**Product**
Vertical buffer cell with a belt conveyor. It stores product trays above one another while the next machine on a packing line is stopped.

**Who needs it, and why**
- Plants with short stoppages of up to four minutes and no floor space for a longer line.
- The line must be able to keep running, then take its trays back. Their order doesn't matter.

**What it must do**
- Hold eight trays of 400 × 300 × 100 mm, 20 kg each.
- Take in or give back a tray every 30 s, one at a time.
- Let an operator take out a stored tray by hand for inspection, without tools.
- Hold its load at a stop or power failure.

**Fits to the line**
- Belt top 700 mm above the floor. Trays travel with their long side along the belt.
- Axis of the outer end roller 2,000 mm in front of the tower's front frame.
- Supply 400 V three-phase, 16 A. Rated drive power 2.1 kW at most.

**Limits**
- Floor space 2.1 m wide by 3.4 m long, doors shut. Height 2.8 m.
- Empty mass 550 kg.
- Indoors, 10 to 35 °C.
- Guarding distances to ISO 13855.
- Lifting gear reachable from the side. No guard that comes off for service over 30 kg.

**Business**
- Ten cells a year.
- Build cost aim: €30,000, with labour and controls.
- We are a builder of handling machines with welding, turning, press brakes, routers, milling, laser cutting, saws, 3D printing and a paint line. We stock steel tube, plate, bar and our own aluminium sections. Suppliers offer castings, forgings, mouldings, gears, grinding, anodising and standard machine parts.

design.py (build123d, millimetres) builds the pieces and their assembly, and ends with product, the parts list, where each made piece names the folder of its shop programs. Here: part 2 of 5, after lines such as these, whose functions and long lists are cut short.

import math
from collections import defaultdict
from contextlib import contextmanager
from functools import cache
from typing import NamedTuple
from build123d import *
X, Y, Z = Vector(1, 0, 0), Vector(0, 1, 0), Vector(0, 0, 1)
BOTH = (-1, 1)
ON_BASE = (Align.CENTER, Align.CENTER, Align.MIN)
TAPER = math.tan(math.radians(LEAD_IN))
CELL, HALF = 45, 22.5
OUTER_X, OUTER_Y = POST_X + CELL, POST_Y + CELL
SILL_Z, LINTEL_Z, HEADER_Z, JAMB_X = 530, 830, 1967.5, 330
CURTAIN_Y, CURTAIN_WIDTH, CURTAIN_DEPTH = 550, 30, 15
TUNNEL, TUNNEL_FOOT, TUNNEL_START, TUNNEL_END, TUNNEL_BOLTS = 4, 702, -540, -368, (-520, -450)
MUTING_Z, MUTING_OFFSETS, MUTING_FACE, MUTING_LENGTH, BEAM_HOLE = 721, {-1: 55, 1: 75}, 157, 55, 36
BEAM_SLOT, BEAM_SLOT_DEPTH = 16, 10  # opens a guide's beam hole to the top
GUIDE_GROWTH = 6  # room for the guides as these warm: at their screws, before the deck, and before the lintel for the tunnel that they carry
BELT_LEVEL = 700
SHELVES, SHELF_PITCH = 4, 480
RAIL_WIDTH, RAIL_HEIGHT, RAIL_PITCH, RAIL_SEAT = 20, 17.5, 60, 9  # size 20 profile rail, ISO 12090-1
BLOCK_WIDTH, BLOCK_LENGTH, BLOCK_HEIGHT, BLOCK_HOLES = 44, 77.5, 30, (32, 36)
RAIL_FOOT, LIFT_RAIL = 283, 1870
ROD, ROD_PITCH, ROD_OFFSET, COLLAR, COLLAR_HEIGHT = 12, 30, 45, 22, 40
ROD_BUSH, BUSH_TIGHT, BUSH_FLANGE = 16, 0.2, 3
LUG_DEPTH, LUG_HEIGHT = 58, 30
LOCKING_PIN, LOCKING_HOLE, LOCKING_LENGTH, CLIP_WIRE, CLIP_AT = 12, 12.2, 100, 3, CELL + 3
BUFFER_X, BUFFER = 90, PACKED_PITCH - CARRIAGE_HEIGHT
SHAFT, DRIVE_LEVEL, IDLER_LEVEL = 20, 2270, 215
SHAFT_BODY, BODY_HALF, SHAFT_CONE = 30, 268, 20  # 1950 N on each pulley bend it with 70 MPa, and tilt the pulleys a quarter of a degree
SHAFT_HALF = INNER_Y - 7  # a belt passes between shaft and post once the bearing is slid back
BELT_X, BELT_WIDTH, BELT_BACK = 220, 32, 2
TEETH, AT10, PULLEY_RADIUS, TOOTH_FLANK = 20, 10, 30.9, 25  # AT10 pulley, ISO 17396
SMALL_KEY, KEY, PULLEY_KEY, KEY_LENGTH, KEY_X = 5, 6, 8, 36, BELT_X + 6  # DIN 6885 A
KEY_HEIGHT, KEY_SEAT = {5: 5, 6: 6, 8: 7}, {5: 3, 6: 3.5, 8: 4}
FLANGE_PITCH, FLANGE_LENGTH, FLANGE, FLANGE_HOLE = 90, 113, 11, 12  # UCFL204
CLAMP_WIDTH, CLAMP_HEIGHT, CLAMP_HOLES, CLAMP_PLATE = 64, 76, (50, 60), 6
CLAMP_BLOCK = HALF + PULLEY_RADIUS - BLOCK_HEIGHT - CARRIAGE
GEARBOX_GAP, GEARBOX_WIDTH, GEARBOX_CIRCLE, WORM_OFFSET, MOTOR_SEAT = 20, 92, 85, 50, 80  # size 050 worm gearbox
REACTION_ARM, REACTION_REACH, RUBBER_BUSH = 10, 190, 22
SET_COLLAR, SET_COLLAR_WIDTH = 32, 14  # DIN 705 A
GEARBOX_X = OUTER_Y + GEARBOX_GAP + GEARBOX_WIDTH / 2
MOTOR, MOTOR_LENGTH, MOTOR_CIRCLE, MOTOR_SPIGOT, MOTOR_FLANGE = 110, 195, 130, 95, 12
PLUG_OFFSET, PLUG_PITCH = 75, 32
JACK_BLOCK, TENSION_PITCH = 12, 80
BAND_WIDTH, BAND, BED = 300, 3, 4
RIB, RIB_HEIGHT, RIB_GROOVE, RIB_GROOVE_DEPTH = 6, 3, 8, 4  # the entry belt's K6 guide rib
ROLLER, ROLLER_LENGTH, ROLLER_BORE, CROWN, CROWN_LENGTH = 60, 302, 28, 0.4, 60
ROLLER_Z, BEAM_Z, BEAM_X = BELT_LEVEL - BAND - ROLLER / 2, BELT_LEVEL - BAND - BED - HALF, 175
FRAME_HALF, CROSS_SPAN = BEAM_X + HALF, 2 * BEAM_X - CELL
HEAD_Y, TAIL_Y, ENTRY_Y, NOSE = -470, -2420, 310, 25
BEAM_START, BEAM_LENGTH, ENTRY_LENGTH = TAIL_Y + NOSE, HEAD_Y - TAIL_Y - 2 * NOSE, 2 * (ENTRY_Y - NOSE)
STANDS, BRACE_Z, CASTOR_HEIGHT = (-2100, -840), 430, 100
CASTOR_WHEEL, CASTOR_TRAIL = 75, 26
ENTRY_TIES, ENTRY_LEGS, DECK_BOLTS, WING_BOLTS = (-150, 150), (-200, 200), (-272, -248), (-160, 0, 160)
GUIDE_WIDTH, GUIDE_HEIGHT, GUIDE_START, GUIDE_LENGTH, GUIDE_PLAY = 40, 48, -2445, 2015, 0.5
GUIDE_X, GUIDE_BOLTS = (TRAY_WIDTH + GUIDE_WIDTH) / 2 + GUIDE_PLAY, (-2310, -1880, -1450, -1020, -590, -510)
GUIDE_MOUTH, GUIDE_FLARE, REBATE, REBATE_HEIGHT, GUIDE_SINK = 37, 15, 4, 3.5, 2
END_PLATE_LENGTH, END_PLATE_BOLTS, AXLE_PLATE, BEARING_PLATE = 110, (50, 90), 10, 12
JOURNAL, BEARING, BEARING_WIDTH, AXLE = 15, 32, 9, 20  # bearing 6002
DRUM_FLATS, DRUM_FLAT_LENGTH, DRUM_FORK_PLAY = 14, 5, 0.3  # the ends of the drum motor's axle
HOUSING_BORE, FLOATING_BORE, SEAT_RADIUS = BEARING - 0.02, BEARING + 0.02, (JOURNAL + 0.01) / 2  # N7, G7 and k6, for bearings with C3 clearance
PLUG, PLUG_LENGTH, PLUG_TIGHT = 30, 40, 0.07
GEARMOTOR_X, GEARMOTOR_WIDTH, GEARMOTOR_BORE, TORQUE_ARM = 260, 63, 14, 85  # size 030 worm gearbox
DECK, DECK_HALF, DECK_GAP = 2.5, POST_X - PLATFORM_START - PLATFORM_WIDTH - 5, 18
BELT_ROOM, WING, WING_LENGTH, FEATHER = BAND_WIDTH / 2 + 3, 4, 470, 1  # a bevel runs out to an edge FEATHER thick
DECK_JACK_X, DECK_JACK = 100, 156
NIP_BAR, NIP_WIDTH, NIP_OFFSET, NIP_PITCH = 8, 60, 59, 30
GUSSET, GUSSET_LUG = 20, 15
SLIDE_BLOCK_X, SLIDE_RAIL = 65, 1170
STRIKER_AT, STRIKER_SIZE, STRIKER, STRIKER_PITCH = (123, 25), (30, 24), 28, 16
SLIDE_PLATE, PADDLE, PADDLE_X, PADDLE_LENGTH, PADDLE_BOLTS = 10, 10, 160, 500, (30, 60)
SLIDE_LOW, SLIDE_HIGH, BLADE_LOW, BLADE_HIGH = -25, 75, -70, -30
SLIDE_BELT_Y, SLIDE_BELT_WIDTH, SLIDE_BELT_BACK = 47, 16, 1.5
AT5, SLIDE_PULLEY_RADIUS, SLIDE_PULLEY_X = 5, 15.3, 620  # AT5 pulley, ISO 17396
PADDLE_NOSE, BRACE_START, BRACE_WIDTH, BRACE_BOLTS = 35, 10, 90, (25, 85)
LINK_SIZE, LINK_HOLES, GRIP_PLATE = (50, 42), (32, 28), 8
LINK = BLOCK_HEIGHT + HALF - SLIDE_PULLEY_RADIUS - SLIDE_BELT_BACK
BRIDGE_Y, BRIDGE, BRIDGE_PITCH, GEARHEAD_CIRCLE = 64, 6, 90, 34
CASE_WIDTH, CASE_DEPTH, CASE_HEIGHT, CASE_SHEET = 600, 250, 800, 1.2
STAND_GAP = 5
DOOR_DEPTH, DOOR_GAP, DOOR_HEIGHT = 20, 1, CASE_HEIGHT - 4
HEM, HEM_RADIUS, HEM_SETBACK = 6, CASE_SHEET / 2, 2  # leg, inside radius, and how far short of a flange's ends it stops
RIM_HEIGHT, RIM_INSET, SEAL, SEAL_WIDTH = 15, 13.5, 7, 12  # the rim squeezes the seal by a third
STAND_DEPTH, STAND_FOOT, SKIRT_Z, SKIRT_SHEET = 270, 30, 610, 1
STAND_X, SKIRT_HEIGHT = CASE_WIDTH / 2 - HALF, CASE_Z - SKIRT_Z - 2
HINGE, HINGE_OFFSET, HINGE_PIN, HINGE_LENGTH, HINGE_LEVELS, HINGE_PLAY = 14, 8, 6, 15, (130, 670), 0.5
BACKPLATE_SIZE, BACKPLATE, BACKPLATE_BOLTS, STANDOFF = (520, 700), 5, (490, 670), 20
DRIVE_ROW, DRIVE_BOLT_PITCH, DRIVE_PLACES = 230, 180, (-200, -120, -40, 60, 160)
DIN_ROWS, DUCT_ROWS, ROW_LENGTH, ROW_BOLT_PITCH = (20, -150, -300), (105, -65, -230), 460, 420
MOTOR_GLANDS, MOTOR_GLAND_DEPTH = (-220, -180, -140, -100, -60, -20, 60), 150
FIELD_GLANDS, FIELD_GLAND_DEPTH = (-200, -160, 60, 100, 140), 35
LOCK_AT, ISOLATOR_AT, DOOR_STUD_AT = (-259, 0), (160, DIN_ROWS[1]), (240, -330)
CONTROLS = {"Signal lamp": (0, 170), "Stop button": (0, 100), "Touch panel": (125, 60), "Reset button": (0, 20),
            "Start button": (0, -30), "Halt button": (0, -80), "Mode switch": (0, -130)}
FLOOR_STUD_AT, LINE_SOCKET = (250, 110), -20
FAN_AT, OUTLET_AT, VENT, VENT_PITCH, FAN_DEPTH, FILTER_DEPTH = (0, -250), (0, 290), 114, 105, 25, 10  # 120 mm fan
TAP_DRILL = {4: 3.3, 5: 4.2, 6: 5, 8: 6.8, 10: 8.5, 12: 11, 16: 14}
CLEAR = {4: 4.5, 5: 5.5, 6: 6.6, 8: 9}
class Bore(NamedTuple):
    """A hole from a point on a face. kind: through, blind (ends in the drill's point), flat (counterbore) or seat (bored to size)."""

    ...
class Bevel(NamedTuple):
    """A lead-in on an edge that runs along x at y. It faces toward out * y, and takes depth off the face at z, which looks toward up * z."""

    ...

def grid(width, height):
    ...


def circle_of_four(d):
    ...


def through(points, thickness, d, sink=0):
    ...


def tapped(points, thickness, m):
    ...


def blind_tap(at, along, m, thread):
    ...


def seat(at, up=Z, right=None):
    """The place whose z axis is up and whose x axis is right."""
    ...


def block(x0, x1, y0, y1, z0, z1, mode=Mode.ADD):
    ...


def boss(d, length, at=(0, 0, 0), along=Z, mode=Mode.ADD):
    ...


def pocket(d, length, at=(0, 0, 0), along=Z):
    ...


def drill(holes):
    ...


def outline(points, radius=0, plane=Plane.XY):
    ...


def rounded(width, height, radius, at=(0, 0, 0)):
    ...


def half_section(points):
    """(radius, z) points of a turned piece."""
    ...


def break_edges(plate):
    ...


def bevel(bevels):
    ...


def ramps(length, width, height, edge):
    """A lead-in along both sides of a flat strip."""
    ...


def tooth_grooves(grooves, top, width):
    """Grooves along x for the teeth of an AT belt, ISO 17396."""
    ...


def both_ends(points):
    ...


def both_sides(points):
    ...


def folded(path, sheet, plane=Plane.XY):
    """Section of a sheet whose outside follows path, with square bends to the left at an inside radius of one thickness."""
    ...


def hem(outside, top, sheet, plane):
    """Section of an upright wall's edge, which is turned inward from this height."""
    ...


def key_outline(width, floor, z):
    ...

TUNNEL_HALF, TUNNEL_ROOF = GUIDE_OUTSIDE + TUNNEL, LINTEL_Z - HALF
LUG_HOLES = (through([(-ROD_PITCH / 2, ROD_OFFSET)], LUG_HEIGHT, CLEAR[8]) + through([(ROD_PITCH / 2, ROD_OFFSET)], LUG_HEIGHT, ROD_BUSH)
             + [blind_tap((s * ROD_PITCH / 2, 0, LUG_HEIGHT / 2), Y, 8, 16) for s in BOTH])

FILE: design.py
def make_drag_lug():
    """Holds the rod that rises to the carriage above, and guides the rod of the carriage below."""
    with BuildPart() as part:
        extrude(rounded(2 * ROD_PITCH, LUG_DEPTH, 3, (0, LUG_DEPTH / 2, 0)), LUG_HEIGHT)
        drill(LUG_HOLES)
    return part.part


ROD_LENGTH = SHELF_PITCH + BUSH_FLANGE
ROD_SHAPE = [(ROD / 2 - 0.5, 0), (ROD / 2, 0.5), (ROD / 2, ROD_LENGTH - 0.5), (ROD / 2 - 0.5, ROD_LENGTH)]
ROD_HOLES = [blind_tap((0, 0, 0), Z, 8, 18), blind_tap((0, 0, ROD_LENGTH), -Z, 8, 18)]


def turned(shape, holes=(), bore=0):
    """A piece revolved from its outside (radius, z) points."""
    with BuildPart() as part:
        revolve(half_section([(bore / 2, shape[0][1]), *shape, (bore / 2, shape[-1][1])]), Axis.Z)
        drill(holes)
    return part.part


def ring_shape(d, length):
    return [(d / 2 - 0.5, 0), (d / 2, 0.5), (d / 2, length - 0.5), (d / 2 - 0.5, length)]


def make_drag_rod():
    return turned(ROD_SHAPE, ROD_HOLES)


COLLAR_SHAPE, COLLAR_BORE = ring_shape(COLLAR, COLLAR_HEIGHT), 8.5


def make_rod_collar():
    return turned(COLLAR_SHAPE, bore=COLLAR_BORE)


BUSH_RADIUS, BUSH_LENGTH, ROD_BUSH_BORE = (ROD_BUSH + BUSH_TIGHT) / 2, BUSH_FLANGE + LUG_HEIGHT, ROD + 1
ROD_BUSH_SHAPE = ring_shape(COLLAR, BUSH_FLANGE) + [(BUSH_RADIUS, BUSH_FLANGE), (BUSH_RADIUS, BUSH_LENGTH - 1), (BUSH_RADIUS - 0.5, BUSH_LENGTH)]


def make_rod_bush():
    """Lines a lug's hole; its flange is the pad that picks up a rod's collar."""
    return turned(ROD_BUSH_SHAPE, bore=ROD_BUSH_BORE)


PIN_HEAD = 20
LOCKING_PIN_SHAPE = [(PIN_HEAD / 2 - 1, -PIN_HEAD), (PIN_HEAD / 2, 1 - PIN_HEAD), (PIN_HEAD / 2, 0), (LOCKING_PIN / 2, 0),
                     (LOCKING_PIN / 2, LOCKING_LENGTH - 2), (LOCKING_PIN / 2 - 1, LOCKING_LENGTH)]
LOCKING_PIN_HOLES = [Bore((LOCKING_PIN / 2, 0, CLIP_AT), -X, CLIP_WIRE + 0.2, LOCKING_PIN)]


def make_locking_pin():
    """Its spring cotter goes in just behind the profile, which leaves it 1.5 of float."""
    return turned(LOCKING_PIN_SHAPE, LOCKING_PIN_HOLES)


CLAMP_BLOCK_HOLES = through(grid(*CLAMP_HOLES), CLAMP_BLOCK, CLEAR[6])
CLAMP_GROOVES = dict(count=7, pitch=AT10, floor=4.8, depth=2.7)


def make_clamp_block():
    with BuildPart() as part:
        extrude(rounded(CLAMP_WIDTH, CLAMP_HEIGHT, 3), CLAMP_BLOCK)
        tooth_grooves(CLAMP_GROOVES, CLAMP_BLOCK, CLAMP_WIDTH)
        drill(CLAMP_BLOCK_HOLES)
    return part.part


CLAMP_PLATE_HOLES = through(grid(*CLAMP_HOLES), CLAMP_PLATE, CLEAR[6])


def make_clamp_plate():
    with BuildPart() as part:
        extrude(rounded(CLAMP_WIDTH, CLAMP_HEIGHT, 3), CLAMP_PLATE)
        drill(CLAMP_PLATE_HOLES)
    return part.part


SHAFT_TIP = GEARBOX_X + GEARBOX_WIDTH / 2 + SET_COLLAR_WIDTH + 2
IDLER_SHAFT_SHAPE = both_ends([(SHAFT_BODY / 2, BODY_HALF), (SHAFT / 2, BODY_HALF + SHAFT_CONE), (SHAFT / 2, SHAFT_HALF - 1), (SHAFT / 2 - 1, SHAFT_HALF)])  # from bar sold ground to h6
DRIVE_SHAFT_SHAPE = IDLER_SHAFT_SHAPE[:-2] + [(SHAFT / 2, SHAFT_TIP - 1), (SHAFT / 2 - 1, SHAFT_TIP)]
# Keyways: width, floor's distance from the axis, middle
DRIVE_SHAFT_KEYWAYS = [(PULLEY_KEY, SHAFT_BODY / 2 - KEY_SEAT[PULLEY_KEY], s * KEY_X) for s in BOTH] + [(KEY, SHAFT / 2 - KEY_SEAT[KEY], GEARBOX_X)]


def keyed(shape, holes, keyways):
    with BuildPart() as part:
        add(turned(shape, holes))
        for width, floor, z in keyways:
            extrude(key_outline(width, floor, z), width, mode=Mode.SUBTRACT)
    return part.part


def make_drive_shaft():
    return keyed(DRIVE_SHAFT_SHAPE, [], DRIVE_SHAFT_KEYWAYS)


def make_idler_shaft():
    return turned(IDLER_SHAFT_SHAPE)


TENSION_BOLTS = [(0, s * TENSION_PITCH / 2) for s in BOTH]
TENSION_BLOCK_HOLES = through(TENSION_BOLTS, JACK_BLOCK, CLEAR[8]) + [Bore((CELL, 10, JACK_BLOCK / 2), -Y, TAP_DRILL[6], 20, tap=6, thread=20)]


def make_tension_block():
    """Its jack screw pushes an idler bearing down the post's slot, or stands under a drive bearing and is set until both belts bear alike."""
    end = TENSION_PITCH / 2 + 12
    with BuildPart() as part:
        extrude(outline(both_ends([(CELL + 12, 10), (30, 10), (14, 23), (14, end), (-14, end)]), 3), JACK_BLOCK, dir=Z)
        drill(TENSION_BLOCK_HOLES)
    return part.part


EAR_BUSH_SHAPE, EAR_BUSH_BORE = ring_shape(FLANGE_HOLE - 0.1, FLANGE - 0.5), 8.2


def make_ear_bush():
    """Centres an idler bearing on its M8 screws."""
    return turned(EAR_BUSH_SHAPE, bore=EAR_BUSH_BORE)


REACTION_ARM_HOLES = (through(circle_of_four(GEARBOX_CIRCLE), REACTION_ARM, CLEAR[8]) + through([(0, 0)], REACTION_ARM, 44)
                      + [Bore((0, -REACTION_REACH, REACTION_ARM), -Z, RUBBER_BUSH - 0.05, REACTION_ARM, "seat")])


def make_reaction_arm():
    """The gearbox rides on the shaft; this arm only keeps it from turning, through a rubber bush on the post."""
    with BuildPart() as part:
        extrude(outline(both_sides([(20, -REACTION_REACH - RUBBER_BUSH), (42, -42), (42, 42)]), 10), REACTION_ARM, dir=Z)
        drill(REACTION_ARM_HOLES)
    return part.part


PANEL_SPACER_SHAPE = ring_shape(30, STAND_GAP)


def make_panel_spacer():
    return turned(PANEL_SPACER_SHAPE, bore=COLLAR_BORE)


# ---------------------------------------------------------------- made pieces of the conveyor and the entry belt

BEAM_RISE = BEAM_Z - ROLLER_Z
END_BOLTS = [(x, BEAM_RISE) for x in END_PLATE_BOLTS]
AXLE_PLATE_HOLES = through([(0, 0), *END_BOLTS], AXLE_PLATE, CLEAR[8])
DRUM_PLATE_HOLES = through(END_BOLTS, AXLE_PLATE, CLEAR[8])
BEARING_SEAT = through([(0, 0)], BEARING_PLATE, 25) + [Bore((0, 0, BEARING_PLATE), -Z, HOUSING_BORE, BEARING_WIDTH, "seat")]
BEARING_PLATE_HOLES = [Bore((0, 0, BEARING_PLATE), -Z, FLOATING_BORE, BEARING_PLATE, "seat")] + through([(-x, y) for x, y in END_BOLTS], BEARING_PLATE, CLEAR[8])
TORQUE_PLATE_HOLES = BEARING_SEAT + through(END_BOLTS, BEARING_PLATE, CLEAR[8]) + tapped([(0, -TORQUE_ARM)], BEARING_PLATE, 8)


def end_plate_outline(way):
    with BuildSketch() as sketch:
        Circle(NOSE)
        with Locations((way * END_PLATE_LENGTH / 2, 0)):
            Rectangle(END_PLATE_LENGTH, 2 * NOSE)
        fillet([v for v in sketch.vertices() if way * v.X > END_PLATE_LENGTH - 1], 2)
    return sketch.sketch


def make_axle_plate():
    with BuildPart() as part:
        extrude(end_plate_outline(1), AXLE_PLATE)
        drill(AXLE_PLATE_HOLES)
    return part.part


def make_drum_plate():
    """Its fork takes the drum motor's torque by the flats of the axle, which the belt pulls home."""
    with BuildPart() as part:
        extrude(end_plate_outline(1), AXLE_PLATE)
        extrude(rounded(2 * NOSE, DRUM_FLATS + DRUM_FORK_PLAY, 3, (AXLE / 2 - NOSE, 0, 0)), AXLE_PLATE, mode=Mode.SUBTRACT)
        fillet(part.edges().filter_by(Axis.Z).group_by(Axis.X)[0], 2)
        drill(DRUM_PLATE_HOLES)
    return part.part


def make_bearing_plate():
    """Its bearing floats in a through bore, and takes up the frame's error in width."""
    with BuildPart() as part:
        extrude(end_plate_outline(-1), BEARING_PLATE)
        drill(BEARING_PLATE_HOLES)
    return part.part


def make_torque_plate():
    """Bearing plate of the drive side, with a leg for the gearmotor's torque arm."""
    low = -TORQUE_ARM - 15
    with BuildPart() as part:
        extrude(outline([(-NOSE, low), (NOSE, low), (NOSE, -NOSE), (END_PLATE_LENGTH, -NOSE), (END_PLATE_LENGTH, NOSE), (-NOSE, NOSE)], 10), BEARING_PLATE, dir=Z)
        drill(TORQUE_PLATE_HOLES)
    return part.part


JACK_OFFSET = 13
TAKE_UP_HOLES = through([(0, 0)], JACK_BLOCK, CLEAR[8]) + [Bore((12, -JACK_OFFSET, JACK_BLOCK / 2), -X, TAP_DRILL[6], 24, tap=6, thread=24)]


def make_take_up_block():
    with BuildPart() as part:
        extrude(rounded(24, 42, 3), JACK_BLOCK)
        drill(TAKE_UP_HOLES)
    return part.part


ROLLER_END = ROLLER_LENGTH / 2
ROLLER_SHAPE = both_ends([(ROLLER / 2, ROLLER_END - CROWN_LENGTH), (ROLLER / 2 - CROWN, ROLLER_END - 0.5), (ROLLER / 2 - CROWN - 0.5, ROLLER_END)])


def roller(seat_d, seat_depth):
    """Crowned, so that the belt tracks; a seat with a lead-in at each end."""
    inside = both_ends([(ROLLER_BORE / 2, ROLLER_END - seat_depth), (seat_d / 2, ROLLER_END - seat_depth), (seat_d / 2, ROLLER_END - 0.5), (seat_d / 2 + 0.5, ROLLER_END)])
    with BuildPart() as part:
        revolve(half_section(ROLLER_SHAPE + inside[::-1]), Axis.Z)
    return part.part


def make_drive_roller():
    return roller(PLUG, PLUG_LENGTH)


def rib_groove():
    revolve(half_section(both_ends([(ROLLER / 2, RIB_GROOVE / 2), (ROLLER / 2 - RIB_GROOVE_DEPTH, RIB_GROOVE / 2)])), Axis.Z, mode=Mode.SUBTRACT)


def make_idler_roller():
    with BuildPart() as part:
        add(roller(HOUSING_BORE, BEARING_WIDTH))
        rib_groove()
    return part.part


AXLE_SHAPE = both_ends([(AXLE / 2, ROLLER_END - BEARING_WIDTH), (SEAT_RADIUS, ROLLER_END - BEARING_WIDTH), (SEAT_RADIUS, ROLLER_END),
                        (JOURNAL / 2 - 0.1, ROLLER_END + 1), (JOURNAL / 2 - 0.1, FRAME_HALF - 0.5), (JOURNAL / 2 - 0.6, FRAME_HALF)])
AXLE_HOLES = [blind_tap((0, 0, s * FRAME_HALF), -s * Z, 8, 18) for s in BOTH]


def make_idler_axle():
    return turned(AXLE_SHAPE, AXLE_HOLES)


SLEEVE_SHAPE, SLEEVE_BORE = ring_shape(AXLE, FRAME_HALF - ROLLER_END), JOURNAL + 0.2


def make_axle_sleeve():
    return turned(SLEEVE_SHAPE, bore=SLEEVE_BORE)


# Journals, measured from the middle of the roller that they are pressed into
PLUG_RADIUS, PLUG_START = (PLUG + PLUG_TIGHT) / 2, ROLLER_END - PLUG_LENGTH
JOURNAL_ROOT = [(PLUG_RADIUS - 0.5, PLUG_START), (PLUG_RADIUS, PLUG_START + 2), (PLUG_RADIUS, ROLLER_END), (AXLE / 2, ROLLER_END), (AXLE / 2, FRAME_HALF), (SEAT_RADIUS, FRAME_HALF)]
SEAT_END, HUB_START, JOURNAL_TIP = FRAME_HALF + BEARING_WIDTH, GEARMOTOR_X - GEARMOTOR_WIDTH / 2, GEARMOTOR_X + GEARMOTOR_WIDTH / 2 - 1
TAIL_JOURNAL_SHAPE = JOURNAL_ROOT + [(SEAT_RADIUS, FRAME_HALF + BEARING_PLATE - 2), (JOURNAL / 2 - 1, FRAME_HALF + BEARING_PLATE - 1)]
DRIVE_JOURNAL_SHAPE = JOURNAL_ROOT + [(SEAT_RADIUS, SEAT_END - 1), (GEARMOTOR_BORE / 2, SEAT_END), (GEARMOTOR_BORE / 2, JOURNAL_TIP - 1), (GEARMOTOR_BORE / 2 - 1, JOURNAL_TIP)]
DRIVE_JOURNAL_HOLES = [blind_tap((0, 0, JOURNAL_TIP), -Z, 8, 18)]
DRIVE_JOURNAL_KEYWAYS = [(SMALL_KEY, GEARMOTOR_BORE / 2 - KEY_SEAT[SMALL_KEY], HUB_START + KEY_LENGTH / 2 + 1)]
HUB_SLEEVE_SHAPE, HUB_SLEEVE_BORE = ring_shape(AXLE, HUB_START - SEAT_END), GEARMOTOR_BORE + 0.2


def make_hub_sleeve():
    """The end screw clamps the gearmotor's hub through it against the bearing's inner ring."""
    return turned(HUB_SLEEVE_SHAPE, bore=HUB_SLEEVE_BORE)


def make_tail_journal():
    return turned(TAIL_JOURNAL_SHAPE)


def make_drive_journal():
    return keyed(DRIVE_JOURNAL_SHAPE, DRIVE_JOURNAL_HOLES, DRIVE_JOURNAL_KEYWAYS)


# The middle screws locate the bed; the others have room to follow the plastic guides as these grow
CONVEYOR_BED_HOLES = [Bore((s * BEAM_X, y - BEAM_START, BED), -Z, CLEAR[6] if y == GUIDE_BOLTS[2] else 6 + 2 * GUIDE_GROWTH, BED) for s in BOTH for y in GUIDE_BOLTS]
ENTRY_BED_HOLES = through([(BEAM_X, y) for y in DECK_BOLTS + WING_BOLTS], BED, 5)


def make_conveyor_bed():
    with BuildPart() as part:
        extrude(rounded(2 * FRAME_HALF, BEAM_LENGTH, 3, (0, BEAM_LENGTH / 2, 0)), BED)
        break_edges(part)
        drill(CONVEYOR_BED_HOLES)
    return part.part


def make_entry_bed():
    """One half. The belt's rib runs between the two, and takes the side force of a tray that is pushed off."""
    width = FRAME_HALF - RIB_GROOVE / 2
    with BuildPart() as part:
        extrude(rounded(width, ENTRY_LENGTH, 5, (FRAME_HALF - width / 2, 0, 0)), BED)
        drill(ENTRY_BED_HOLES)
    return part.part


DECK_SCREWS = [(s * BEAM_X, y) for s in BOTH for y in DECK_BOLTS]
DECK_HOLES = through(DECK_SCREWS, DECK, 5, sink=9)
DECK_FRONT, DECK_BACK, DECK_NOTCH = HEAD_Y + DECK_GAP, -ENTRY_Y - DECK_GAP, 14
DECK_BEVELS = [Bevel(-BELT_ROOM, BELT_ROOM, DECK_FRONT, DECK, -1, 1, DECK - FEATHER), Bevel(DECK_NOTCH - BELT_ROOM, BELT_ROOM - DECK_NOTCH, DECK_BACK, DECK, 1, 1, DECK - FEATHER)]


def make_deck():
    """Bridges the gap between the belts, half a millimetre under them. Its legs lie on the entry bed, its tongue on two jacks."""
    leg, lip, step = DECK_BOLTS[-1] + 10, BELT_ROOM - DECK_NOTCH, GUIDE_START + GUIDE_LENGTH + GUIDE_GROWTH
    half = [(BELT_ROOM, DECK_FRONT), (BELT_ROOM, step), (TUNNEL_HALF, step), (TUNNEL_HALF, leg), (BELT_ROOM, leg),
            (BELT_ROOM, DECK_BACK - DECK_NOTCH), (lip, DECK_BACK - DECK_NOTCH), (lip, DECK_BACK)]
    with BuildPart() as part:
        extrude(outline(both_sides(half), 2), DECK, dir=Z)
        bevel(DECK_BEVELS)
        drill(DECK_HOLES)
    return part.part


WING_X, WING_WIDTH = (BELT_ROOM + DECK_HALF) / 2, DECK_HALF - BELT_ROOM
WING_BEVELS = ramps(WING_LENGTH, WING_WIDTH, WING, FEATHER)
WING_HOLES = through([(x, BEAM_X - WING_X) for x in WING_BOLTS], WING, CLEAR[4], sink=9)


def make_deck_wing():
    """Trays slide over it between belt and platform. Its top stands 1 above the belt, so that they come onto the belt's edge from above."""
    with BuildPart() as part:
        Box(WING_LENGTH, WING_WIDTH, WING, align=ON_BASE)
        bevel(WING_BEVELS)
        drill(WING_HOLES)
    return part.part


BEAM_SLOT_Y = -CURTAIN_Y - GUIDE_START


def guide_holes(side):
    def across(y, d, **more):
        return Bore((side * GUIDE_WIDTH / 2, y - GUIDE_START, MUTING_Z - BELT_LEVEL + BAND), -side * X, d, GUIDE_WIDTH, **more)

    return ([Bore((side * (BEAM_X - GUIDE_X), y - GUIDE_START, GUIDE_HEIGHT), -Z, CLEAR[6], GUIDE_HEIGHT, sink=13.5 + 2 * GUIDE_SINK) for y in GUIDE_BOLTS]
            + [across(s * MUTING_OFFSETS[side] - CURTAIN_Y, TAP_DRILL[12], tap=12, thread=GUIDE_WIDTH) for s in BOTH]
            + [blind_tap(across(y, 0).at, -side * X, 5, 15) for y in TUNNEL_BOLTS] + [across(-CURTAIN_Y, BEAM_HOLE)])


def guide(side):
    """Flared at both ends, and rebated so that the belt has room to track. The curtain's beams cross it between its last two screws."""
    half = GUIDE_WIDTH / 2
    plan = [(half, 0), (half, GUIDE_LENGTH), (GUIDE_FLARE - half, GUIDE_LENGTH), (-half, GUIDE_LENGTH - GUIDE_FLARE / TAPER), (-half, GUIDE_MOUTH / TAPER), (GUIDE_MOUTH - half, 0)]
    with BuildPart() as part:
        extrude(outline([(side * x, y) for x, y in plan]), GUIDE_HEIGHT, dir=Z)
        block(-side * half - REBATE, -side * half + REBATE, 0, GUIDE_LENGTH, 0, REBATE_HEIGHT, Mode.SUBTRACT)
        block(-half, half, BEAM_SLOT_Y - BEAM_SLOT / 2, BEAM_SLOT_Y + BEAM_SLOT / 2, GUIDE_HEIGHT - BEAM_SLOT_DEPTH, GUIDE_HEIGHT, Mode.SUBTRACT)
        drill(guide_holes(side))
    return part.part


def make_left_guide():
    return guide(-1)


def make_right_guide():
    return guide(1)


NIP_BAR_HOLES = through(grid(2 * BEAM_X, NIP_PITCH), NIP_BAR, CLEAR[8])


def make_nip_bar():
    """Fills the nip between a roller and the belt's return run, to within 5 mm of each."""
    with BuildPart() as part:
        block(1 - FRAME_HALF, FRAME_HALF - 1, -NIP_WIDTH / 2, NIP_WIDTH / 2, 0, NIP_BAR)
        drill(NIP_BAR_HOLES)
    return part.part


NIP_Z = BEAM_Z - HALF - NIP_BAR
TIE_DROP, TIE_REACH = NIP_Z - SILL_Z, NIP_OFFSET - NIP_PITCH / 2 - HEAD_Y - OUTER_Y
TIE_HOLES = [Bore((0, TIE_DROP, GUSSET / 2), X, CLEAR[8], GUSSET_LUG), Bore((TIE_REACH, 0, GUSSET / 2), Y, CLEAR[8], GUSSET_LUG)]


def make_tie_gusset():
    """Ties a conveyor beam to the tower's sill."""
    reach, drop, lug = TIE_REACH + GUSSET_LUG, TIE_DROP + GUSSET_LUG, GUSSET_LUG
    with BuildPart() as part:
        extrude(outline([(0, 0), (reach, 0), (reach, lug), (reach - 2 * lug, lug), (lug, drop - 2 * lug), (lug, drop), (0, drop)], 4), GUSSET, dir=Z)
        drill(TIE_HOLES)
    return part.part


# ---------------------------------------------------------------- made pieces of the cross slide

SLIDE_BLOCK_BOLTS = [(s * SLIDE_BLOCK_X + x, y) for s in BOTH for y, x in grid(*BLOCK_HOLES)]
LINK_BOLTS = [(x, SLIDE_BELT_Y + y) for x, y in grid(*LINK_HOLES)]
PADDLE_ROOT_BOLTS = [(s * PADDLE_X, y) for s in BOTH for y in PADDLE_BOLTS]
STRIKER_BOLTS = both_sides([(STRIKER_AT[0] + s * STRIKER_PITCH / 2, STRIKER_AT[1]) for s in BOTH])
SLIDE_PLATE_HOLES = through(SLIDE_BLOCK_BOLTS + LINK_BOLTS, SLIDE_PLATE, CLEAR[5]) + through(PADDLE_ROOT_BOLTS + STRIKER_BOLTS, SLIDE_PLATE, CLEAR[6])


def make_slide_plate():
    with BuildPart() as part:
        extrude(rounded(2 * (PADDLE_X + PADDLE), SLIDE_HIGH - SLIDE_LOW, 4, (0, (SLIDE_HIGH + SLIDE_LOW) / 2, 0)), SLIDE_PLATE)
        drill(SLIDE_PLATE_HOLES)
    return part.part


STRIKER_HOLES = [blind_tap((s * STRIKER_PITCH / 2, 0, STRIKER), -Z, 6, 17) for s in BOTH]


def make_striker():
    """Meets a buffer while the ball blocks are still 16 from the rail's end."""
    with BuildPart() as part:
        Box(*STRIKER_SIZE, STRIKER, align=ON_BASE)
        drill(STRIKER_HOLES)
    return part.part


PADDLE_HOLES = [blind_tap((0, y, PADDLE / 2), X, 6, 18) for y in PADDLE_BOLTS] + through([(x, 0) for x in BRACE_BOLTS], PADDLE, CLEAR[6])
PADDLE_BEVELS = [Bevel(-PADDLE_NOSE, PADDLE_LENGTH, BLADE_LOW, z, -1, up, 3) for z, up in ((PADDLE, 1), (0, -1))]


def paddle_blank():
    blade = [(PADDLE_LENGTH, BLADE_LOW), (PADDLE_LENGTH, BLADE_HIGH), (160, BLADE_HIGH + 25), (40, SLIDE_HIGH), (0, SLIDE_HIGH)]
    with BuildPart() as part:
        extrude(outline(blade + [(0, BLADE_HIGH), (-PADDLE_NOSE, BLADE_HIGH), (-PADDLE_NOSE, BLADE_LOW)], 4), PADDLE, dir=Z)
    return part.part


def make_paddle():
    """The blade takes a tray by its top 40 mm, so that the lift's dip frees it; its bevels centre one that rises into the fork. The nose works the slide's end switch."""
    with BuildPart() as part:
        add(paddle_blank())
        bevel(PADDLE_BEVELS)
        drill(PADDLE_HOLES)
    return part.part


BRACE_HALF = PADDLE_X - PADDLE / 2
PADDLE_BRACE_HOLES = [blind_tap((s * BRACE_HALF, y, PADDLE / 2), -s * X, 6, 18) for s in BOTH for y in BRACE_BOLTS]


def make_paddle_brace():
    """Takes the tray's side force off the root screws of the paddles."""
    with BuildPart() as part:
        extrude(rounded(2 * BRACE_HALF, BRACE_WIDTH, 2, (0, BRACE_START + BRACE_WIDTH / 2, 0)), PADDLE)
        drill(PADDLE_BRACE_HOLES)
    return part.part


LINK_BORES = through(grid(*LINK_HOLES), LINK, CLEAR[5])


def make_belt_link():
    with BuildPart() as part:
        extrude(rounded(*LINK_SIZE, 3), LINK)
        drill(LINK_BORES)
    return part.part


GRIP_PLATE_HOLES = tapped(grid(*LINK_HOLES[::-1]), GRIP_PLATE, 5)
GRIP_GROOVES = dict(count=9, pitch=AT5, floor=2.4, depth=1.3)


def make_grip_plate():
    with BuildPart() as part:
        extrude(rounded(*LINK_SIZE[::-1], 3), GRIP_PLATE)
        tooth_grooves(GRIP_GROOVES, GRIP_PLATE, LINK_SIZE[1])
        drill(GRIP_PLATE_HOLES)
    return part.part


MOTOR_BRIDGE_HOLES = (through([(s * BRIDGE_PITCH / 2, 0) for s in BOTH], BRIDGE, CLEAR[8]) + through(circle_of_four(GEARHEAD_CIRCLE), BRIDGE, CLEAR[4])
                      + [Bore((0, 0, BRIDGE), -Z, 26, BRIDGE, "seat")])  # pilot of a size 40 planetary gearhead


def make_motor_bridge():
    with BuildPart() as part:
        extrude(rounded(BRIDGE_PITCH + 28, 42, 6), BRIDGE)
        drill(MOTOR_BRIDGE_HOLES)
    return part.part


PILLAR_SHAPE = ring_shape(20, BRIDGE_Y - HALF)


def make_bridge_pillar():
    return turned(PILLAR_SHAPE, bore=COLLAR_BORE)


STOP_BLOCK, STOP_BOLTS = 15, [(10, 0), (30, 0)]
STOP_BLOCK_HOLES = through(STOP_BOLTS, STOP_BLOCK, CLEAR[8]) + [blind_tap((0, STRIKER_AT[1], STOP_BLOCK / 2), X, 6, 12)]


def make_stop_block():
    with BuildPart() as part:
        extrude(rounded(40, 48, 2, (20, 11, 0)), STOP_BLOCK)
        drill(STOP_BLOCK_HOLES)
    return part.part


# ---------------------------------------------------------------- made pieces of the cabinet

CASE_HALF, SHELL_HEIGHT, CASE_LIP = CASE_WIDTH / 2, CASE_HEIGHT - 2 * CASE_SHEET, 15
SHELL_PATH = [(CASE_LIP - CASE_HALF, CASE_DEPTH), (-CASE_HALF, CASE_DEPTH), (-CASE_HALF, 0), (CASE_HALF, 0), (CASE_HALF, CASE_DEPTH), (CASE_HALF - CASE_LIP, CASE_DEPTH)]
CASE_BOLTS = grid(2 * STAND_X, 740)
STANDOFF_HOLE = 8.7
SHELL_HOLES = [Bore((x, 0, SHELL_HEIGHT / 2 + z), Y, d, CASE_SHEET) for points, d in ((CASE_BOLTS, CLEAR[8]), (grid(*BACKPLATE_BOLTS), STANDOFF_HOLE)) for x, z in points]


def make_cabinet_shell():
    with BuildPart() as part:
        extrude(folded(SHELL_PATH, CASE_SHEET), SHELL_HEIGHT, dir=Z)
        drill(SHELL_HOLES)
    return part.part


LID_FLANGE_HALF = CASE_HALF - CASE_LIP - 0.2


def make_cabinet_roof():
    """Lies on its outer face. Its flange stands between the shell's lips."""
    bend = 2 * CASE_SHEET
    with BuildPart() as part:
        with BuildSketch() as plan:
            Rectangle(CASE_WIDTH, CASE_DEPTH - bend, align=(Align.CENTER, Align.MIN))
            fillet(plan.vertices().group_by(Axis.Y)[0], bend)
        extrude(amount=CASE_SHEET)
        extrude(folded([(CASE_DEPTH / 2, 0), (CASE_DEPTH, 0), (CASE_DEPTH, CASE_LIP)], CASE_SHEET, Plane.YZ), LID_FLANGE_HALF, both=True)
    return part.part


RIM_X, RIM_Y = CASE_HALF - RIM_INSET, CASE_HEIGHT / 2 - RIM_INSET
RIM_PATH = [(0, -RIM_Y), (RIM_X, -RIM_Y), (RIM_X, RIM_Y), (0, RIM_Y)]


def make_cabinet_rim():
    """Two of these stand round the opening as a gutter. The door laps over them, and their edge presses into its seal."""
    with BuildPart() as part:
        extrude(folded(RIM_PATH, CASE_SHEET), RIM_HEIGHT, dir=Z)
    return part.part


BOARD_FACE = STANDOFF + BACKPLATE
GLANDS = [(-u, BOARD_FACE + MOTOR_GLAND_DEPTH) for u in MOTOR_GLANDS] + [(-u, BOARD_FACE + FIELD_GLAND_DEPTH) for u in FIELD_GLANDS]
LINE_SOCKET_AT = (-LINE_SOCKET, BOARD_FACE + FIELD_GLAND_DEPTH)
FLOOR_HOLES = through([*GLANDS, LINE_SOCKET_AT], CASE_SHEET, 20.5) + through([FLOOR_STUD_AT], CASE_SHEET, 6)  # M20 glands, M6 earth stud


def make_cabinet_floor():
    with BuildPart() as part:
        add(make_cabinet_roof())
        drill(FLOOR_HOLES)
    return part.part


VENT_BOLTS = grid(VENT_PITCH, VENT_PITCH)
DEVICE_PLACES = [LOCK_AT, ISOLATOR_AT, *CONTROLS.values()]
DOOR_HOLES = through(DEVICE_PLACES, CASE_SHEET, 22.5) + through([DOOR_STUD_AT], CASE_SHEET, 6)  # 22 mm devices, IEC 60947-5-1
DOOR_HOLES += through([FAN_AT, OUTLET_AT], CASE_SHEET, VENT) + through([(u + x, v + y) for u, v in (FAN_AT, OUTLET_AT) for x, y in VENT_BOLTS], CASE_SHEET, CLEAR[4])


def make_cabinet_door():
    """Lies on its outer face. Its flanges are hemmed, for the hand that opens it and the leads that cross the hinge."""
    bend, top = 2 * CASE_SHEET, DOOR_DEPTH - HEM_RADIUS - CASE_SHEET
    with BuildPart() as part:
        for half, other, plane in ((CASE_HALF, DOOR_HEIGHT / 2, Plane.XZ), (DOOR_HEIGHT / 2, CASE_HALF, Plane.YZ)):
            extrude(folded([(-half, top), (-half, 0), (half, 0), (half, top)], CASE_SHEET, plane), other - bend, both=True)
            for s in BOTH:
                extrude(hem(s * half, top, CASE_SHEET, plane), other - bend - HEM_SETBACK, both=True)
            with Locations(plane):  # reliefs at the ends of the bends
                with Locations(*[(u, bend / 2, w) for u, w in grid(2 * half - bend, 2 * (other - bend) - HEM_SETBACK)]):
                    Box(bend, bend, HEM_SETBACK, mode=Mode.SUBTRACT)
        drill(DOOR_HOLES)
    return part.part


HINGE_LEAF_HOLES = through([(0, 0)], HINGE_LENGTH, HINGE_PIN + 0.2)


def make_hinge_leaf():
    """Welded on by its flat side; the door's leaves are turned over."""
    with BuildPart() as part:
        with BuildSketch():
            Circle(HINGE / 2)
            Polygon((0, -HINGE / 2), (3, -HINGE_OFFSET), (17, -HINGE_OFFSET), (17, -2), (2, HINGE / 2), (0, HINGE / 2), align=None)
        extrude(amount=HINGE_LENGTH)
        drill(HINGE_LEAF_HOLES)
    return part.part


DRIVE_BOLTS = [(u, DRIVE_ROW + s * DRIVE_BOLT_PITCH / 2) for u in DRIVE_PLACES for s in BOTH]

BACKPLATE_HOLES = through(grid(*BACKPLATE_BOLTS), BACKPLATE, CLEAR[6])
BACKPLATE_TAPS = tapped(DRIVE_BOLTS + [(s * ROW_BOLT_PITCH / 2, v) for v in DIN_ROWS + DUCT_ROWS for s in BOTH], BACKPLATE, 4)


def make_backplate():
    with BuildPart() as part:
        extrude(rounded(*BACKPLATE_SIZE, 5), BACKPLATE)
        drill(BACKPLATE_HOLES + BACKPLATE_TAPS)
    return part.part


SKIRT_BACK, SKIRT_FRONT, SKIRT_END = -CELL - SKIRT_SHEET, STAND_DEPTH + SKIRT_SHEET, -CASE_HALF - SKIRT_SHEET
SKIRT_PATH = [(CELL - CASE_HALF, SKIRT_FRONT), (SKIRT_END, SKIRT_FRONT), (SKIRT_END, SKIRT_BACK), (CASE_HALF, SKIRT_BACK)]
SKIRT_BOLTS = (40, SKIRT_HEIGHT - 40)
SKIRT_HEM = STAND_DEPTH - CELL - 2 * HEM_SETBACK  # along the lower edge between post and leg, where no profile lies behind it
SKIRT_HOLES = [Bore((s * STAND_X, y, z), way, CLEAR[5], SKIRT_SHEET) for s, y, way in ((-1, SKIRT_FRONT, -Y), (-1, SKIRT_BACK, Y), (1, SKIRT_BACK, Y)) for z in SKIRT_BOLTS]


def make_skirt():
    with BuildPart() as part:
        extrude(folded(SKIRT_PATH, SKIRT_SHEET), SKIRT_HEIGHT, dir=Z)
        extrude(hem(SKIRT_END, 0, SKIRT_SHEET, Plane((0, (SKIRT_BACK + SKIRT_FRONT) / 2, 0), X, Y)), SKIRT_HEM / 2, both=True)
        drill(SKIRT_HOLES)
    return part.part


# ---------------------------------------------------------------- bought guides, bearings and belts


def rail_holes(length):
    count = int((length - 20) // RAIL_PITCH) + 1
    return [(k - (count - 1) / 2) * RAIL_PITCH for k in range(count)]


def rail_section(play=0):
    half, top = RAIL_WIDTH / 2 + play, RAIL_HEIGHT + play
    flank = [(half, 0), (half, 6), (half - 2.5, 8.5), (half - 2.5, 11), (half, 13.5), (half, top)]
    return outline(flank + [(-u, v) for u, v in reversed(flank)], plane=Plane.YZ)


def rail(length):
    with BuildPart() as part:
        extrude(rail_section(), length / 2, both=True)
        with Locations(*[(x, 0, RAIL_HEIGHT) for x in rail_holes(length)]):
            CounterBoreHole(3, 4.75, RAIL_HEIGHT - RAIL_SEAT, RAIL_HEIGHT)
    return part.part


def make_lift_rail():
    return rail(LIFT_RAIL)


def make_slide_rail():
    return rail(SLIDE_RAIL)


BLOCK_TAPS = [Bore((x, y, BLOCK_HEIGHT), -Z, 5, 6.5, tap=5, thread=6.5) for y, x in grid(*BLOCK_HOLES)]


def make_ball_block():
    with BuildPart() as part:
        block(-25, 25, -BLOCK_WIDTH / 2, BLOCK_WIDTH / 2, 4.6, BLOCK_HEIGHT)
        block(-BLOCK_LENGTH / 2, BLOCK_LENGTH / 2, -21, 21, 4.6, BLOCK_HEIGHT - 1)  # return caps and wipers
        boss(6, 10, (30, -21, 22), -Y)  # grease nipple, on the side
        extrude(rail_section(0.03), BLOCK_LENGTH, both=True, mode=Mode.SUBTRACT)
        drill(BLOCK_TAPS)
    return part.part


def make_flange_housing():
    with BuildPart() as part:
        with BuildSketch():
            Polygon((-50, -10), (-13, -26), (13, -26), (50, -10), (50, 10), (13, 26), (-13, 26), (-50, 10), align=None)
            SlotOverall(FLANGE_LENGTH, 23)
        extrude(amount=FLANGE)
        boss(60, 25.5)
        pocket(29.1, 25.5)
        pocket(36.1, 10.1, (0, 0, 9.95))
        drill(through([(s * FLANGE_PITCH / 2, 0) for s in BOTH], FLANGE, FLANGE_HOLE))
    return part.part


INSERT_TAP = Bore((0, 14.5, 29.5), -Y, 6, 6, tap=6, thread=4.5)


def make_flange_insert():
    with BuildPart() as part:
        boss(29, 31, (0, 0, 2.3))
        boss(36, 10, (0, 0, 10))
        pocket(SHAFT, 34)
        drill([INSERT_TAP])
    return part.part


def make_bearing_inner():
    with BuildPart() as part:
        boss(20.4, BEARING_WIDTH)
        pocket(JOURNAL, BEARING_WIDTH)
    return part.part


def make_bearing_outer():
    with BuildPart() as part:
        boss(BEARING, BEARING_WIDTH)
        chamfer(part.edges().filter_by(GeomType.CIRCLE), 0.3)
        pocket(20.5, BEARING_WIDTH)
    return part.part


def toothed_disc(radius, pitch):
    with BuildSketch() as sketch:
        Circle(radius)
        with PolarLocations(radius, TEETH, start_angle=180 / TEETH):
            Rectangle(pitch / 2, pitch / 2, mode=Mode.SUBTRACT)
    return sketch.sketch


def keyed_bore(d, key, z0, z1, height):
    pocket(d, z1 - z0, (0, 0, z0))
    block(0, d / 2 + height, -key / 2, key / 2, z0, z1, Mode.SUBTRACT)


PULLEY_TAP = Bore((0, 24, 27), -Y, 6, 11, tap=6, thread=9)


def make_lift_pulley():
    with BuildPart() as part:
        extrude(toothed_disc(PULLEY_RADIUS, AT10), 19, both=True)
        for z in (-21, 19):
            boss(68, 2, (0, 0, z))
        boss(48, 12, (0, 0, 21))
        keyed_bore(SHAFT_BODY, PULLEY_KEY, -21, 33, 3.3)
        drill([PULLEY_TAP])
    return part.part


SET_COLLAR_TAP = Bore((0, SET_COLLAR / 2, SET_COLLAR_WIDTH / 2), -Y, 6, 8, tap=6, thread=6)


def make_set_collar():
    return turned(ring_shape(SET_COLLAR, SET_COLLAR_WIDTH), [SET_COLLAR_TAP], SHAFT)


def make_rubber_bush():
    radius, length = RUBBER_BUSH / 2, GEARBOX_GAP - WASHER
    return turned([(7, 0), (7, 2), (radius - 0.5, 2), (radius, 2.5), (radius, length - 2), (7, length - 2), (7, length)], bore=8.2)


SLIDE_PULLEY_TAP = Bore((0, SLIDE_PULLEY_RADIUS, 4), -Y, 4, 12, tap=4, thread=10)


def slide_wheel():
    extrude(toothed_disc(SLIDE_PULLEY_RADIUS, AT5), 9.5, both=True)
    for z in (-11, 9.5):
        boss(36, 1.5, (0, 0, z))


def make_slide_pulley():
    with BuildPart() as part:
        slide_wheel()
        keyed_bore(10, 3, -11, 11, 1.4)
        drill([SLIDE_PULLEY_TAP])
    return part.part


def make_idler_wheel():
    with BuildPart() as part:
        slide_wheel()
        pocket(14.1, 22, (0, 0, -11))
    return part.part


IDLER_BUSH_TOP = 13.5


def make_idler_bush():
    with BuildPart() as part:
        revolve(half_section([(4.1, HALF - SLIDE_BELT_Y), (10, HALF - SLIDE_BELT_Y), (10, -11.1), (7, -11.1), (7, 11.1), (10, 11.1), (10, IDLER_BUSH_TOP), (4.1, IDLER_BUSH_TOP)]), Axis.Z)
    return part.part


def belt(centres, radius, thickness, width):
    """A loop round two wheels on the x axis. Toothed belts are drawn by their back alone"""
    with BuildPart() as part:
        with BuildSketch():
            SlotCenterToCenter(centres, 2 * (radius + thickness))
            SlotCenterToCenter(centres, 2 * radius, mode=Mode.SUBTRACT)
        extrude(amount=width / 2, both=True)
    return part.part


def make_lift_belt():
    return belt(DRIVE_LEVEL - IDLER_LEVEL, PULLEY_RADIUS, BELT_BACK, BELT_WIDTH)


def make_slide_belt():
    return belt(2 * SLIDE_PULLEY_X, SLIDE_PULLEY_RADIUS, SLIDE_BELT_BACK, SLIDE_BELT_WIDTH)


def make_conveyor_belt():
    return belt(HEAD_Y - TAIL_Y, ROLLER / 2, BAND, BAND_WIDTH)


def make_entry_belt():
    with BuildPart() as part:
        add(belt(2 * ENTRY_Y, ROLLER / 2, BAND, BAND_WIDTH))
        add(belt(2 * ENTRY_Y, ROLLER / 2 - RIB_HEIGHT, RIB_HEIGHT, RIB))  # the rib without its taper
    return part.part


def key(width):
    with BuildPart() as part:
        extrude(key_outline(width, 0, 0), KEY_HEIGHT[width])
    return part.part


def make_key():
    return key(KEY)


def make_pulley_key():
    return key(PULLEY_KEY)


def make_small_key():
    return key(SMALL_KEY)


def buffer_pad(d):
    with BuildPart() as part:
        boss(d, BUFFER)
        boss(6, 10, along=-Z)
    return part.part


def make_buffer():
    return buffer_pad(15)


def make_top_buffer():
    return buffer_pad(40)


# ---------------------------------------------------------------- bought drives

GEARBOX_TAPS = ([Bore((x, y, s * GEARBOX_WIDTH / 2), -s * Z, 8, 12, tap=8, thread=12) for s in BOTH for x, y in circle_of_four(GEARBOX_CIRCLE)]
                + [Bore((x - WORM_OFFSET, MOTOR_SEAT, z), -Y, 8, 14, tap=8, thread=14) for x, z in circle_of_four(MOTOR_CIRCLE)])
WORM_SEAT = seat((-WORM_OFFSET, MOTOR_SEAT, 0), Y, X)
WORM_STEPS = [(28, -44, -6), (20, -130, -44)]  # diameter, from and to below the motor's face
WHEEL_STEPS = [(40, -GEARBOX_WIDTH / 2, GEARBOX_WIDTH / 2), (78, -10, 10)]


def make_gearbox_housing():
    """Output along z; the worm stands beside it, under the motor flange."""
    with BuildPart() as part:
        extrude(rounded(144, 120, 12, (-12, 0, 0)), 42.5, both=True)
        boss(100, GEARBOX_WIDTH, (0, 0, -GEARBOX_WIDTH / 2))
        boss(62, 8, (-WORM_OFFSET, 59, 0), Y)
        with BuildSketch(Plane(WORM_SEAT)):
            RectangleRounded(MOTOR, MOTOR, 9)
        extrude(amount=-14)
        for z in (-20, -10, 0, 10, 20):
            block(-85, -79, -46, 46, z - 2.5, z + 2.5, Mode.SUBTRACT)  # cooling ribs
        pocket(MOTOR_SPIGOT, 4, WORM_SEAT.position, -Y)
        pocket(26, 6, WORM_SEAT.position, -Y)
        for d, low, high in WORM_STEPS:
            pocket(d + 0.1, high - low + 0.1, (-WORM_OFFSET, MOTOR_SEAT + low - 0.05, 0), Y)
        for d, low, high in WHEEL_STEPS:
            pocket(d + 0.1, high - low + 0.1, (0, 0, low - 0.05))
        block(-44, -35, -16, 16, -7, 7, Mode.SUBTRACT)  # the mesh
        drill(GEARBOX_TAPS)
    return part.part


def make_gearbox_wheel():
    with BuildPart() as part:
        for d, low, high in WHEEL_STEPS:
            boss(d, high - low, (0, 0, low))
        keyed_bore(SHAFT, KEY, -GEARBOX_WIDTH / 2, GEARBOX_WIDTH / 2, 2.8)
    return part.part


def make_gearbox_worm():
    with BuildPart() as part:
        for d, low, high in WORM_STEPS:
            boss(d, high - low, (0, 0, low))
        keyed_bore(19, KEY, -41, 0, 2.8)
    return part.part


def make_lift_motor():
    with BuildPart() as part:
        boss(MOTOR, MOTOR_LENGTH - MOTOR_FLANGE, (0, 0, MOTOR_FLANGE))
        fillet(part.edges().sort_by(Axis.Z)[-1], 10)
        for z in (125, 165):  # seams of the brake housing and the encoder cap
            revolve(half_section([(MOTOR / 2 - 1, z), (MOTOR, z), (MOTOR, z + 2), (MOTOR / 2 - 1, z + 2)]), Axis.Z, mode=Mode.SUBTRACT)
        extrude(rounded(MOTOR + 1, MOTOR + 1, 9), MOTOR_FLANGE)
        boss(MOTOR_SPIGOT, 3, along=-Z)
        for s in BOTH:  # angled sockets for power with brake, and for the encoder
            boss(18, PLUG_OFFSET, (0, s * PLUG_PITCH / 2, 32), -X)
            boss(22, 45, (-PLUG_OFFSET, s * PLUG_PITCH / 2, 0))
        pocket(19.1, 193, (0, 0, -3))
        pocket(57, 80.2, (0, 0, 29.9))
        pocket(71, 6.2, (0, 0, 139.9))
        drill(through(circle_of_four(MOTOR_CIRCLE), MOTOR_FLANGE, CLEAR[8]))
    return part.part


def make_lift_rotor():
    with BuildPart() as part:
        boss(19, 225, (0, 0, -40))
        boss(56, 80, (0, 0, 30))
        boss(70, 6, (0, 0, 140))  # brake disc
        block(0, 12, -KEY / 2, KEY / 2, -38, -10)
    return part.part


GEARHEAD_TAPS = [Bore((x, y, 0), Z, 4, 8, tap=4, thread=8) for x, y in circle_of_four(GEARHEAD_CIRCLE)]
SLIDE_SOCKETS = (120, 150)


def make_slide_motor():
    with BuildPart() as part:
        boss(40, 45)
        boss(26, 2, along=-Z)
        extrude(rounded(42, 42, 5, (0, 0, 45)), 120)
        for z in SLIDE_SOCKETS:
            boss(12, 27, (0, 0, z), -X)
        pocket(10.1, 32, (0, 0, -2))
        pocket(22.1, 10.1, (0, 0, 14.95))
        drill(GEARHEAD_TAPS)
    return part.part


def make_slide_motor_shaft():
    with BuildPart() as part:
        boss(10, 54, (0, 0, -26))
        boss(22, 10, (0, 0, 15))
        block(0, 6.2, -1.5, 1.5, -24, -8)
    return part.part


ARM_BUSH = GEARMOTOR_X - FRAME_HALF - BEARING_PLATE
ARM_BOLT_SEAT = ARM_BUSH - 24


def make_gearmotor():
    """Hollow output along z, which points at the conveyor; the motor lies along x, under the output."""
    half = GEARMOTOR_WIDTH / 2
    with BuildPart() as part:
        boss(92, 50, (145, -30, 0), X)  # fan cowl
        fillet(part.edges().sort_by(Axis.X)[-1], 10)
        with BuildSketch(Plane((195, -30, 0), Y, X)):
            with PolarLocations(22, 12):
                Rectangle(20, 4)
        extrude(amount=-3, mode=Mode.SUBTRACT)  # its grille
        with BuildSketch(Plane((60, -30, 0), Y, X)):
            Circle(38)
            with PolarLocations(40, 24):
                Rectangle(10, 2.5)
        extrude(amount=85)  # finned frame
        boss(90, 10, (50, -30, 0), X)  # end shield
        extrude(rounded(80, 97, 12, (0, -8.5, 0)), half - 3.5, both=True)
        boss(54, 12, (39, -30, 0), X)
        boss(70, GEARMOTOR_WIDTH - 1, (0, 0, 0.5 - half))
        block(80, 140, -103, -65, -25, 25)  # terminal box
        block(79, 141, -105, -99, -26, 26)  # and its lid
        block(-14, 14, -TORQUE_ARM, -30, ARM_BOLT_SEAT, half - 0.5)
        boss(28, ARM_BUSH - ARM_BOLT_SEAT, (0, -TORQUE_ARM, ARM_BOLT_SEAT))
        pocket(8.5, ARM_BUSH, (0, -TORQUE_ARM, 0))
        pocket(25.1, GEARMOTOR_WIDTH, (0, 0, -half))
        pocket(46.1, 16.1, (0, 0, -8.05))
    return part.part


def make_gearmotor_hub():
    half = GEARMOTOR_WIDTH / 2
    with BuildPart() as part:
        boss(25, GEARMOTOR_WIDTH, (0, 0, -half))
        boss(46, 16, (0, 0, -8))
        keyed_bore(GEARMOTOR_BORE, SMALL_KEY, -half, half, 2.3)
    return part.part


DRUM_END = FRAME_HALF + DRUM_FLAT_LENGTH
DRUM_TAPS = [Bore((0, 0, s * DRUM_END), -s * Z, 8, 18, tap=8, thread=18) for s in BOTH]


def make_drum_axle():
    with BuildPart() as part:
        boss(AXLE, 2 * DRUM_END, (0, 0, -DRUM_END))
        with Locations(*[(0, y, z) for y, z in grid(DRUM_FLATS + AXLE, FRAME_HALF + DRUM_END)]):
            Box(AXLE, AXLE, DRUM_FLAT_LENGTH, mode=Mode.SUBTRACT)
        boss(48, 260, (0, 0, -130))  # motor and planetary stages
        drill(DRUM_TAPS)
    return part.part


def make_drum_shell():
    with BuildPart() as part:
        add(turned(ROLLER_SHAPE, bore=AXLE + 0.1))
        pocket(49, 260.2, (0, 0, -130.1))
        rib_groove()
    return part.part


# ---------------------------------------------------------------- bought frame fittings


def foot(pad, stem, height):
    with BuildPart() as part:
        revolve(half_section([(0, 0), (pad / 2, 0), (pad / 2, pad / 10), (stem, pad / 4), (stem / 2, pad / 4), (stem / 2, height), (0, height)]), Axis.Z)
    return part.part


def make_tower_foot():
    return foot(80, 16, 100)


def make_stand_foot():
    return foot(40, 8, 50)


def make_deck_jack():
    return foot(40, 8, DECK_JACK)


CASTOR_AXLE = (CASTOR_TRAIL, 0, CASTOR_WHEEL / 2)


def make_castor_fork():
    with BuildPart() as part:
        extrude(outline([(-22, 88), (-22, 76), (CASTOR_TRAIL - 8, 27), (CASTOR_TRAIL + 14, 27), (22, 88)], 4, Plane.XZ), 16, both=True)
        block(-30, 50, -12.7, 12.7, 0, 82, Mode.SUBTRACT)
        boss(44, 12, (0, 0, CASTOR_HEIGHT - 12))
        boss(8, 18, (0, 0, CASTOR_HEIGHT))
        boss(10, 36, Vector(CASTOR_AXLE) - 18 * Y, Y)
        block(18, 72, -12, 12, 83, 87)  # brake pedal
    return part.part


def make_castor_wheel():
    with BuildPart() as part:
        boss(CASTOR_WHEEL, 25, Vector(CASTOR_AXLE) - 12.5 * Y, Y)
        fillet(part.edges().filter_by(GeomType.CIRCLE), 5)
        pocket(10.1, 25, Vector(CASTOR_AXLE) - 12.5 * Y, Y)
    return part.part
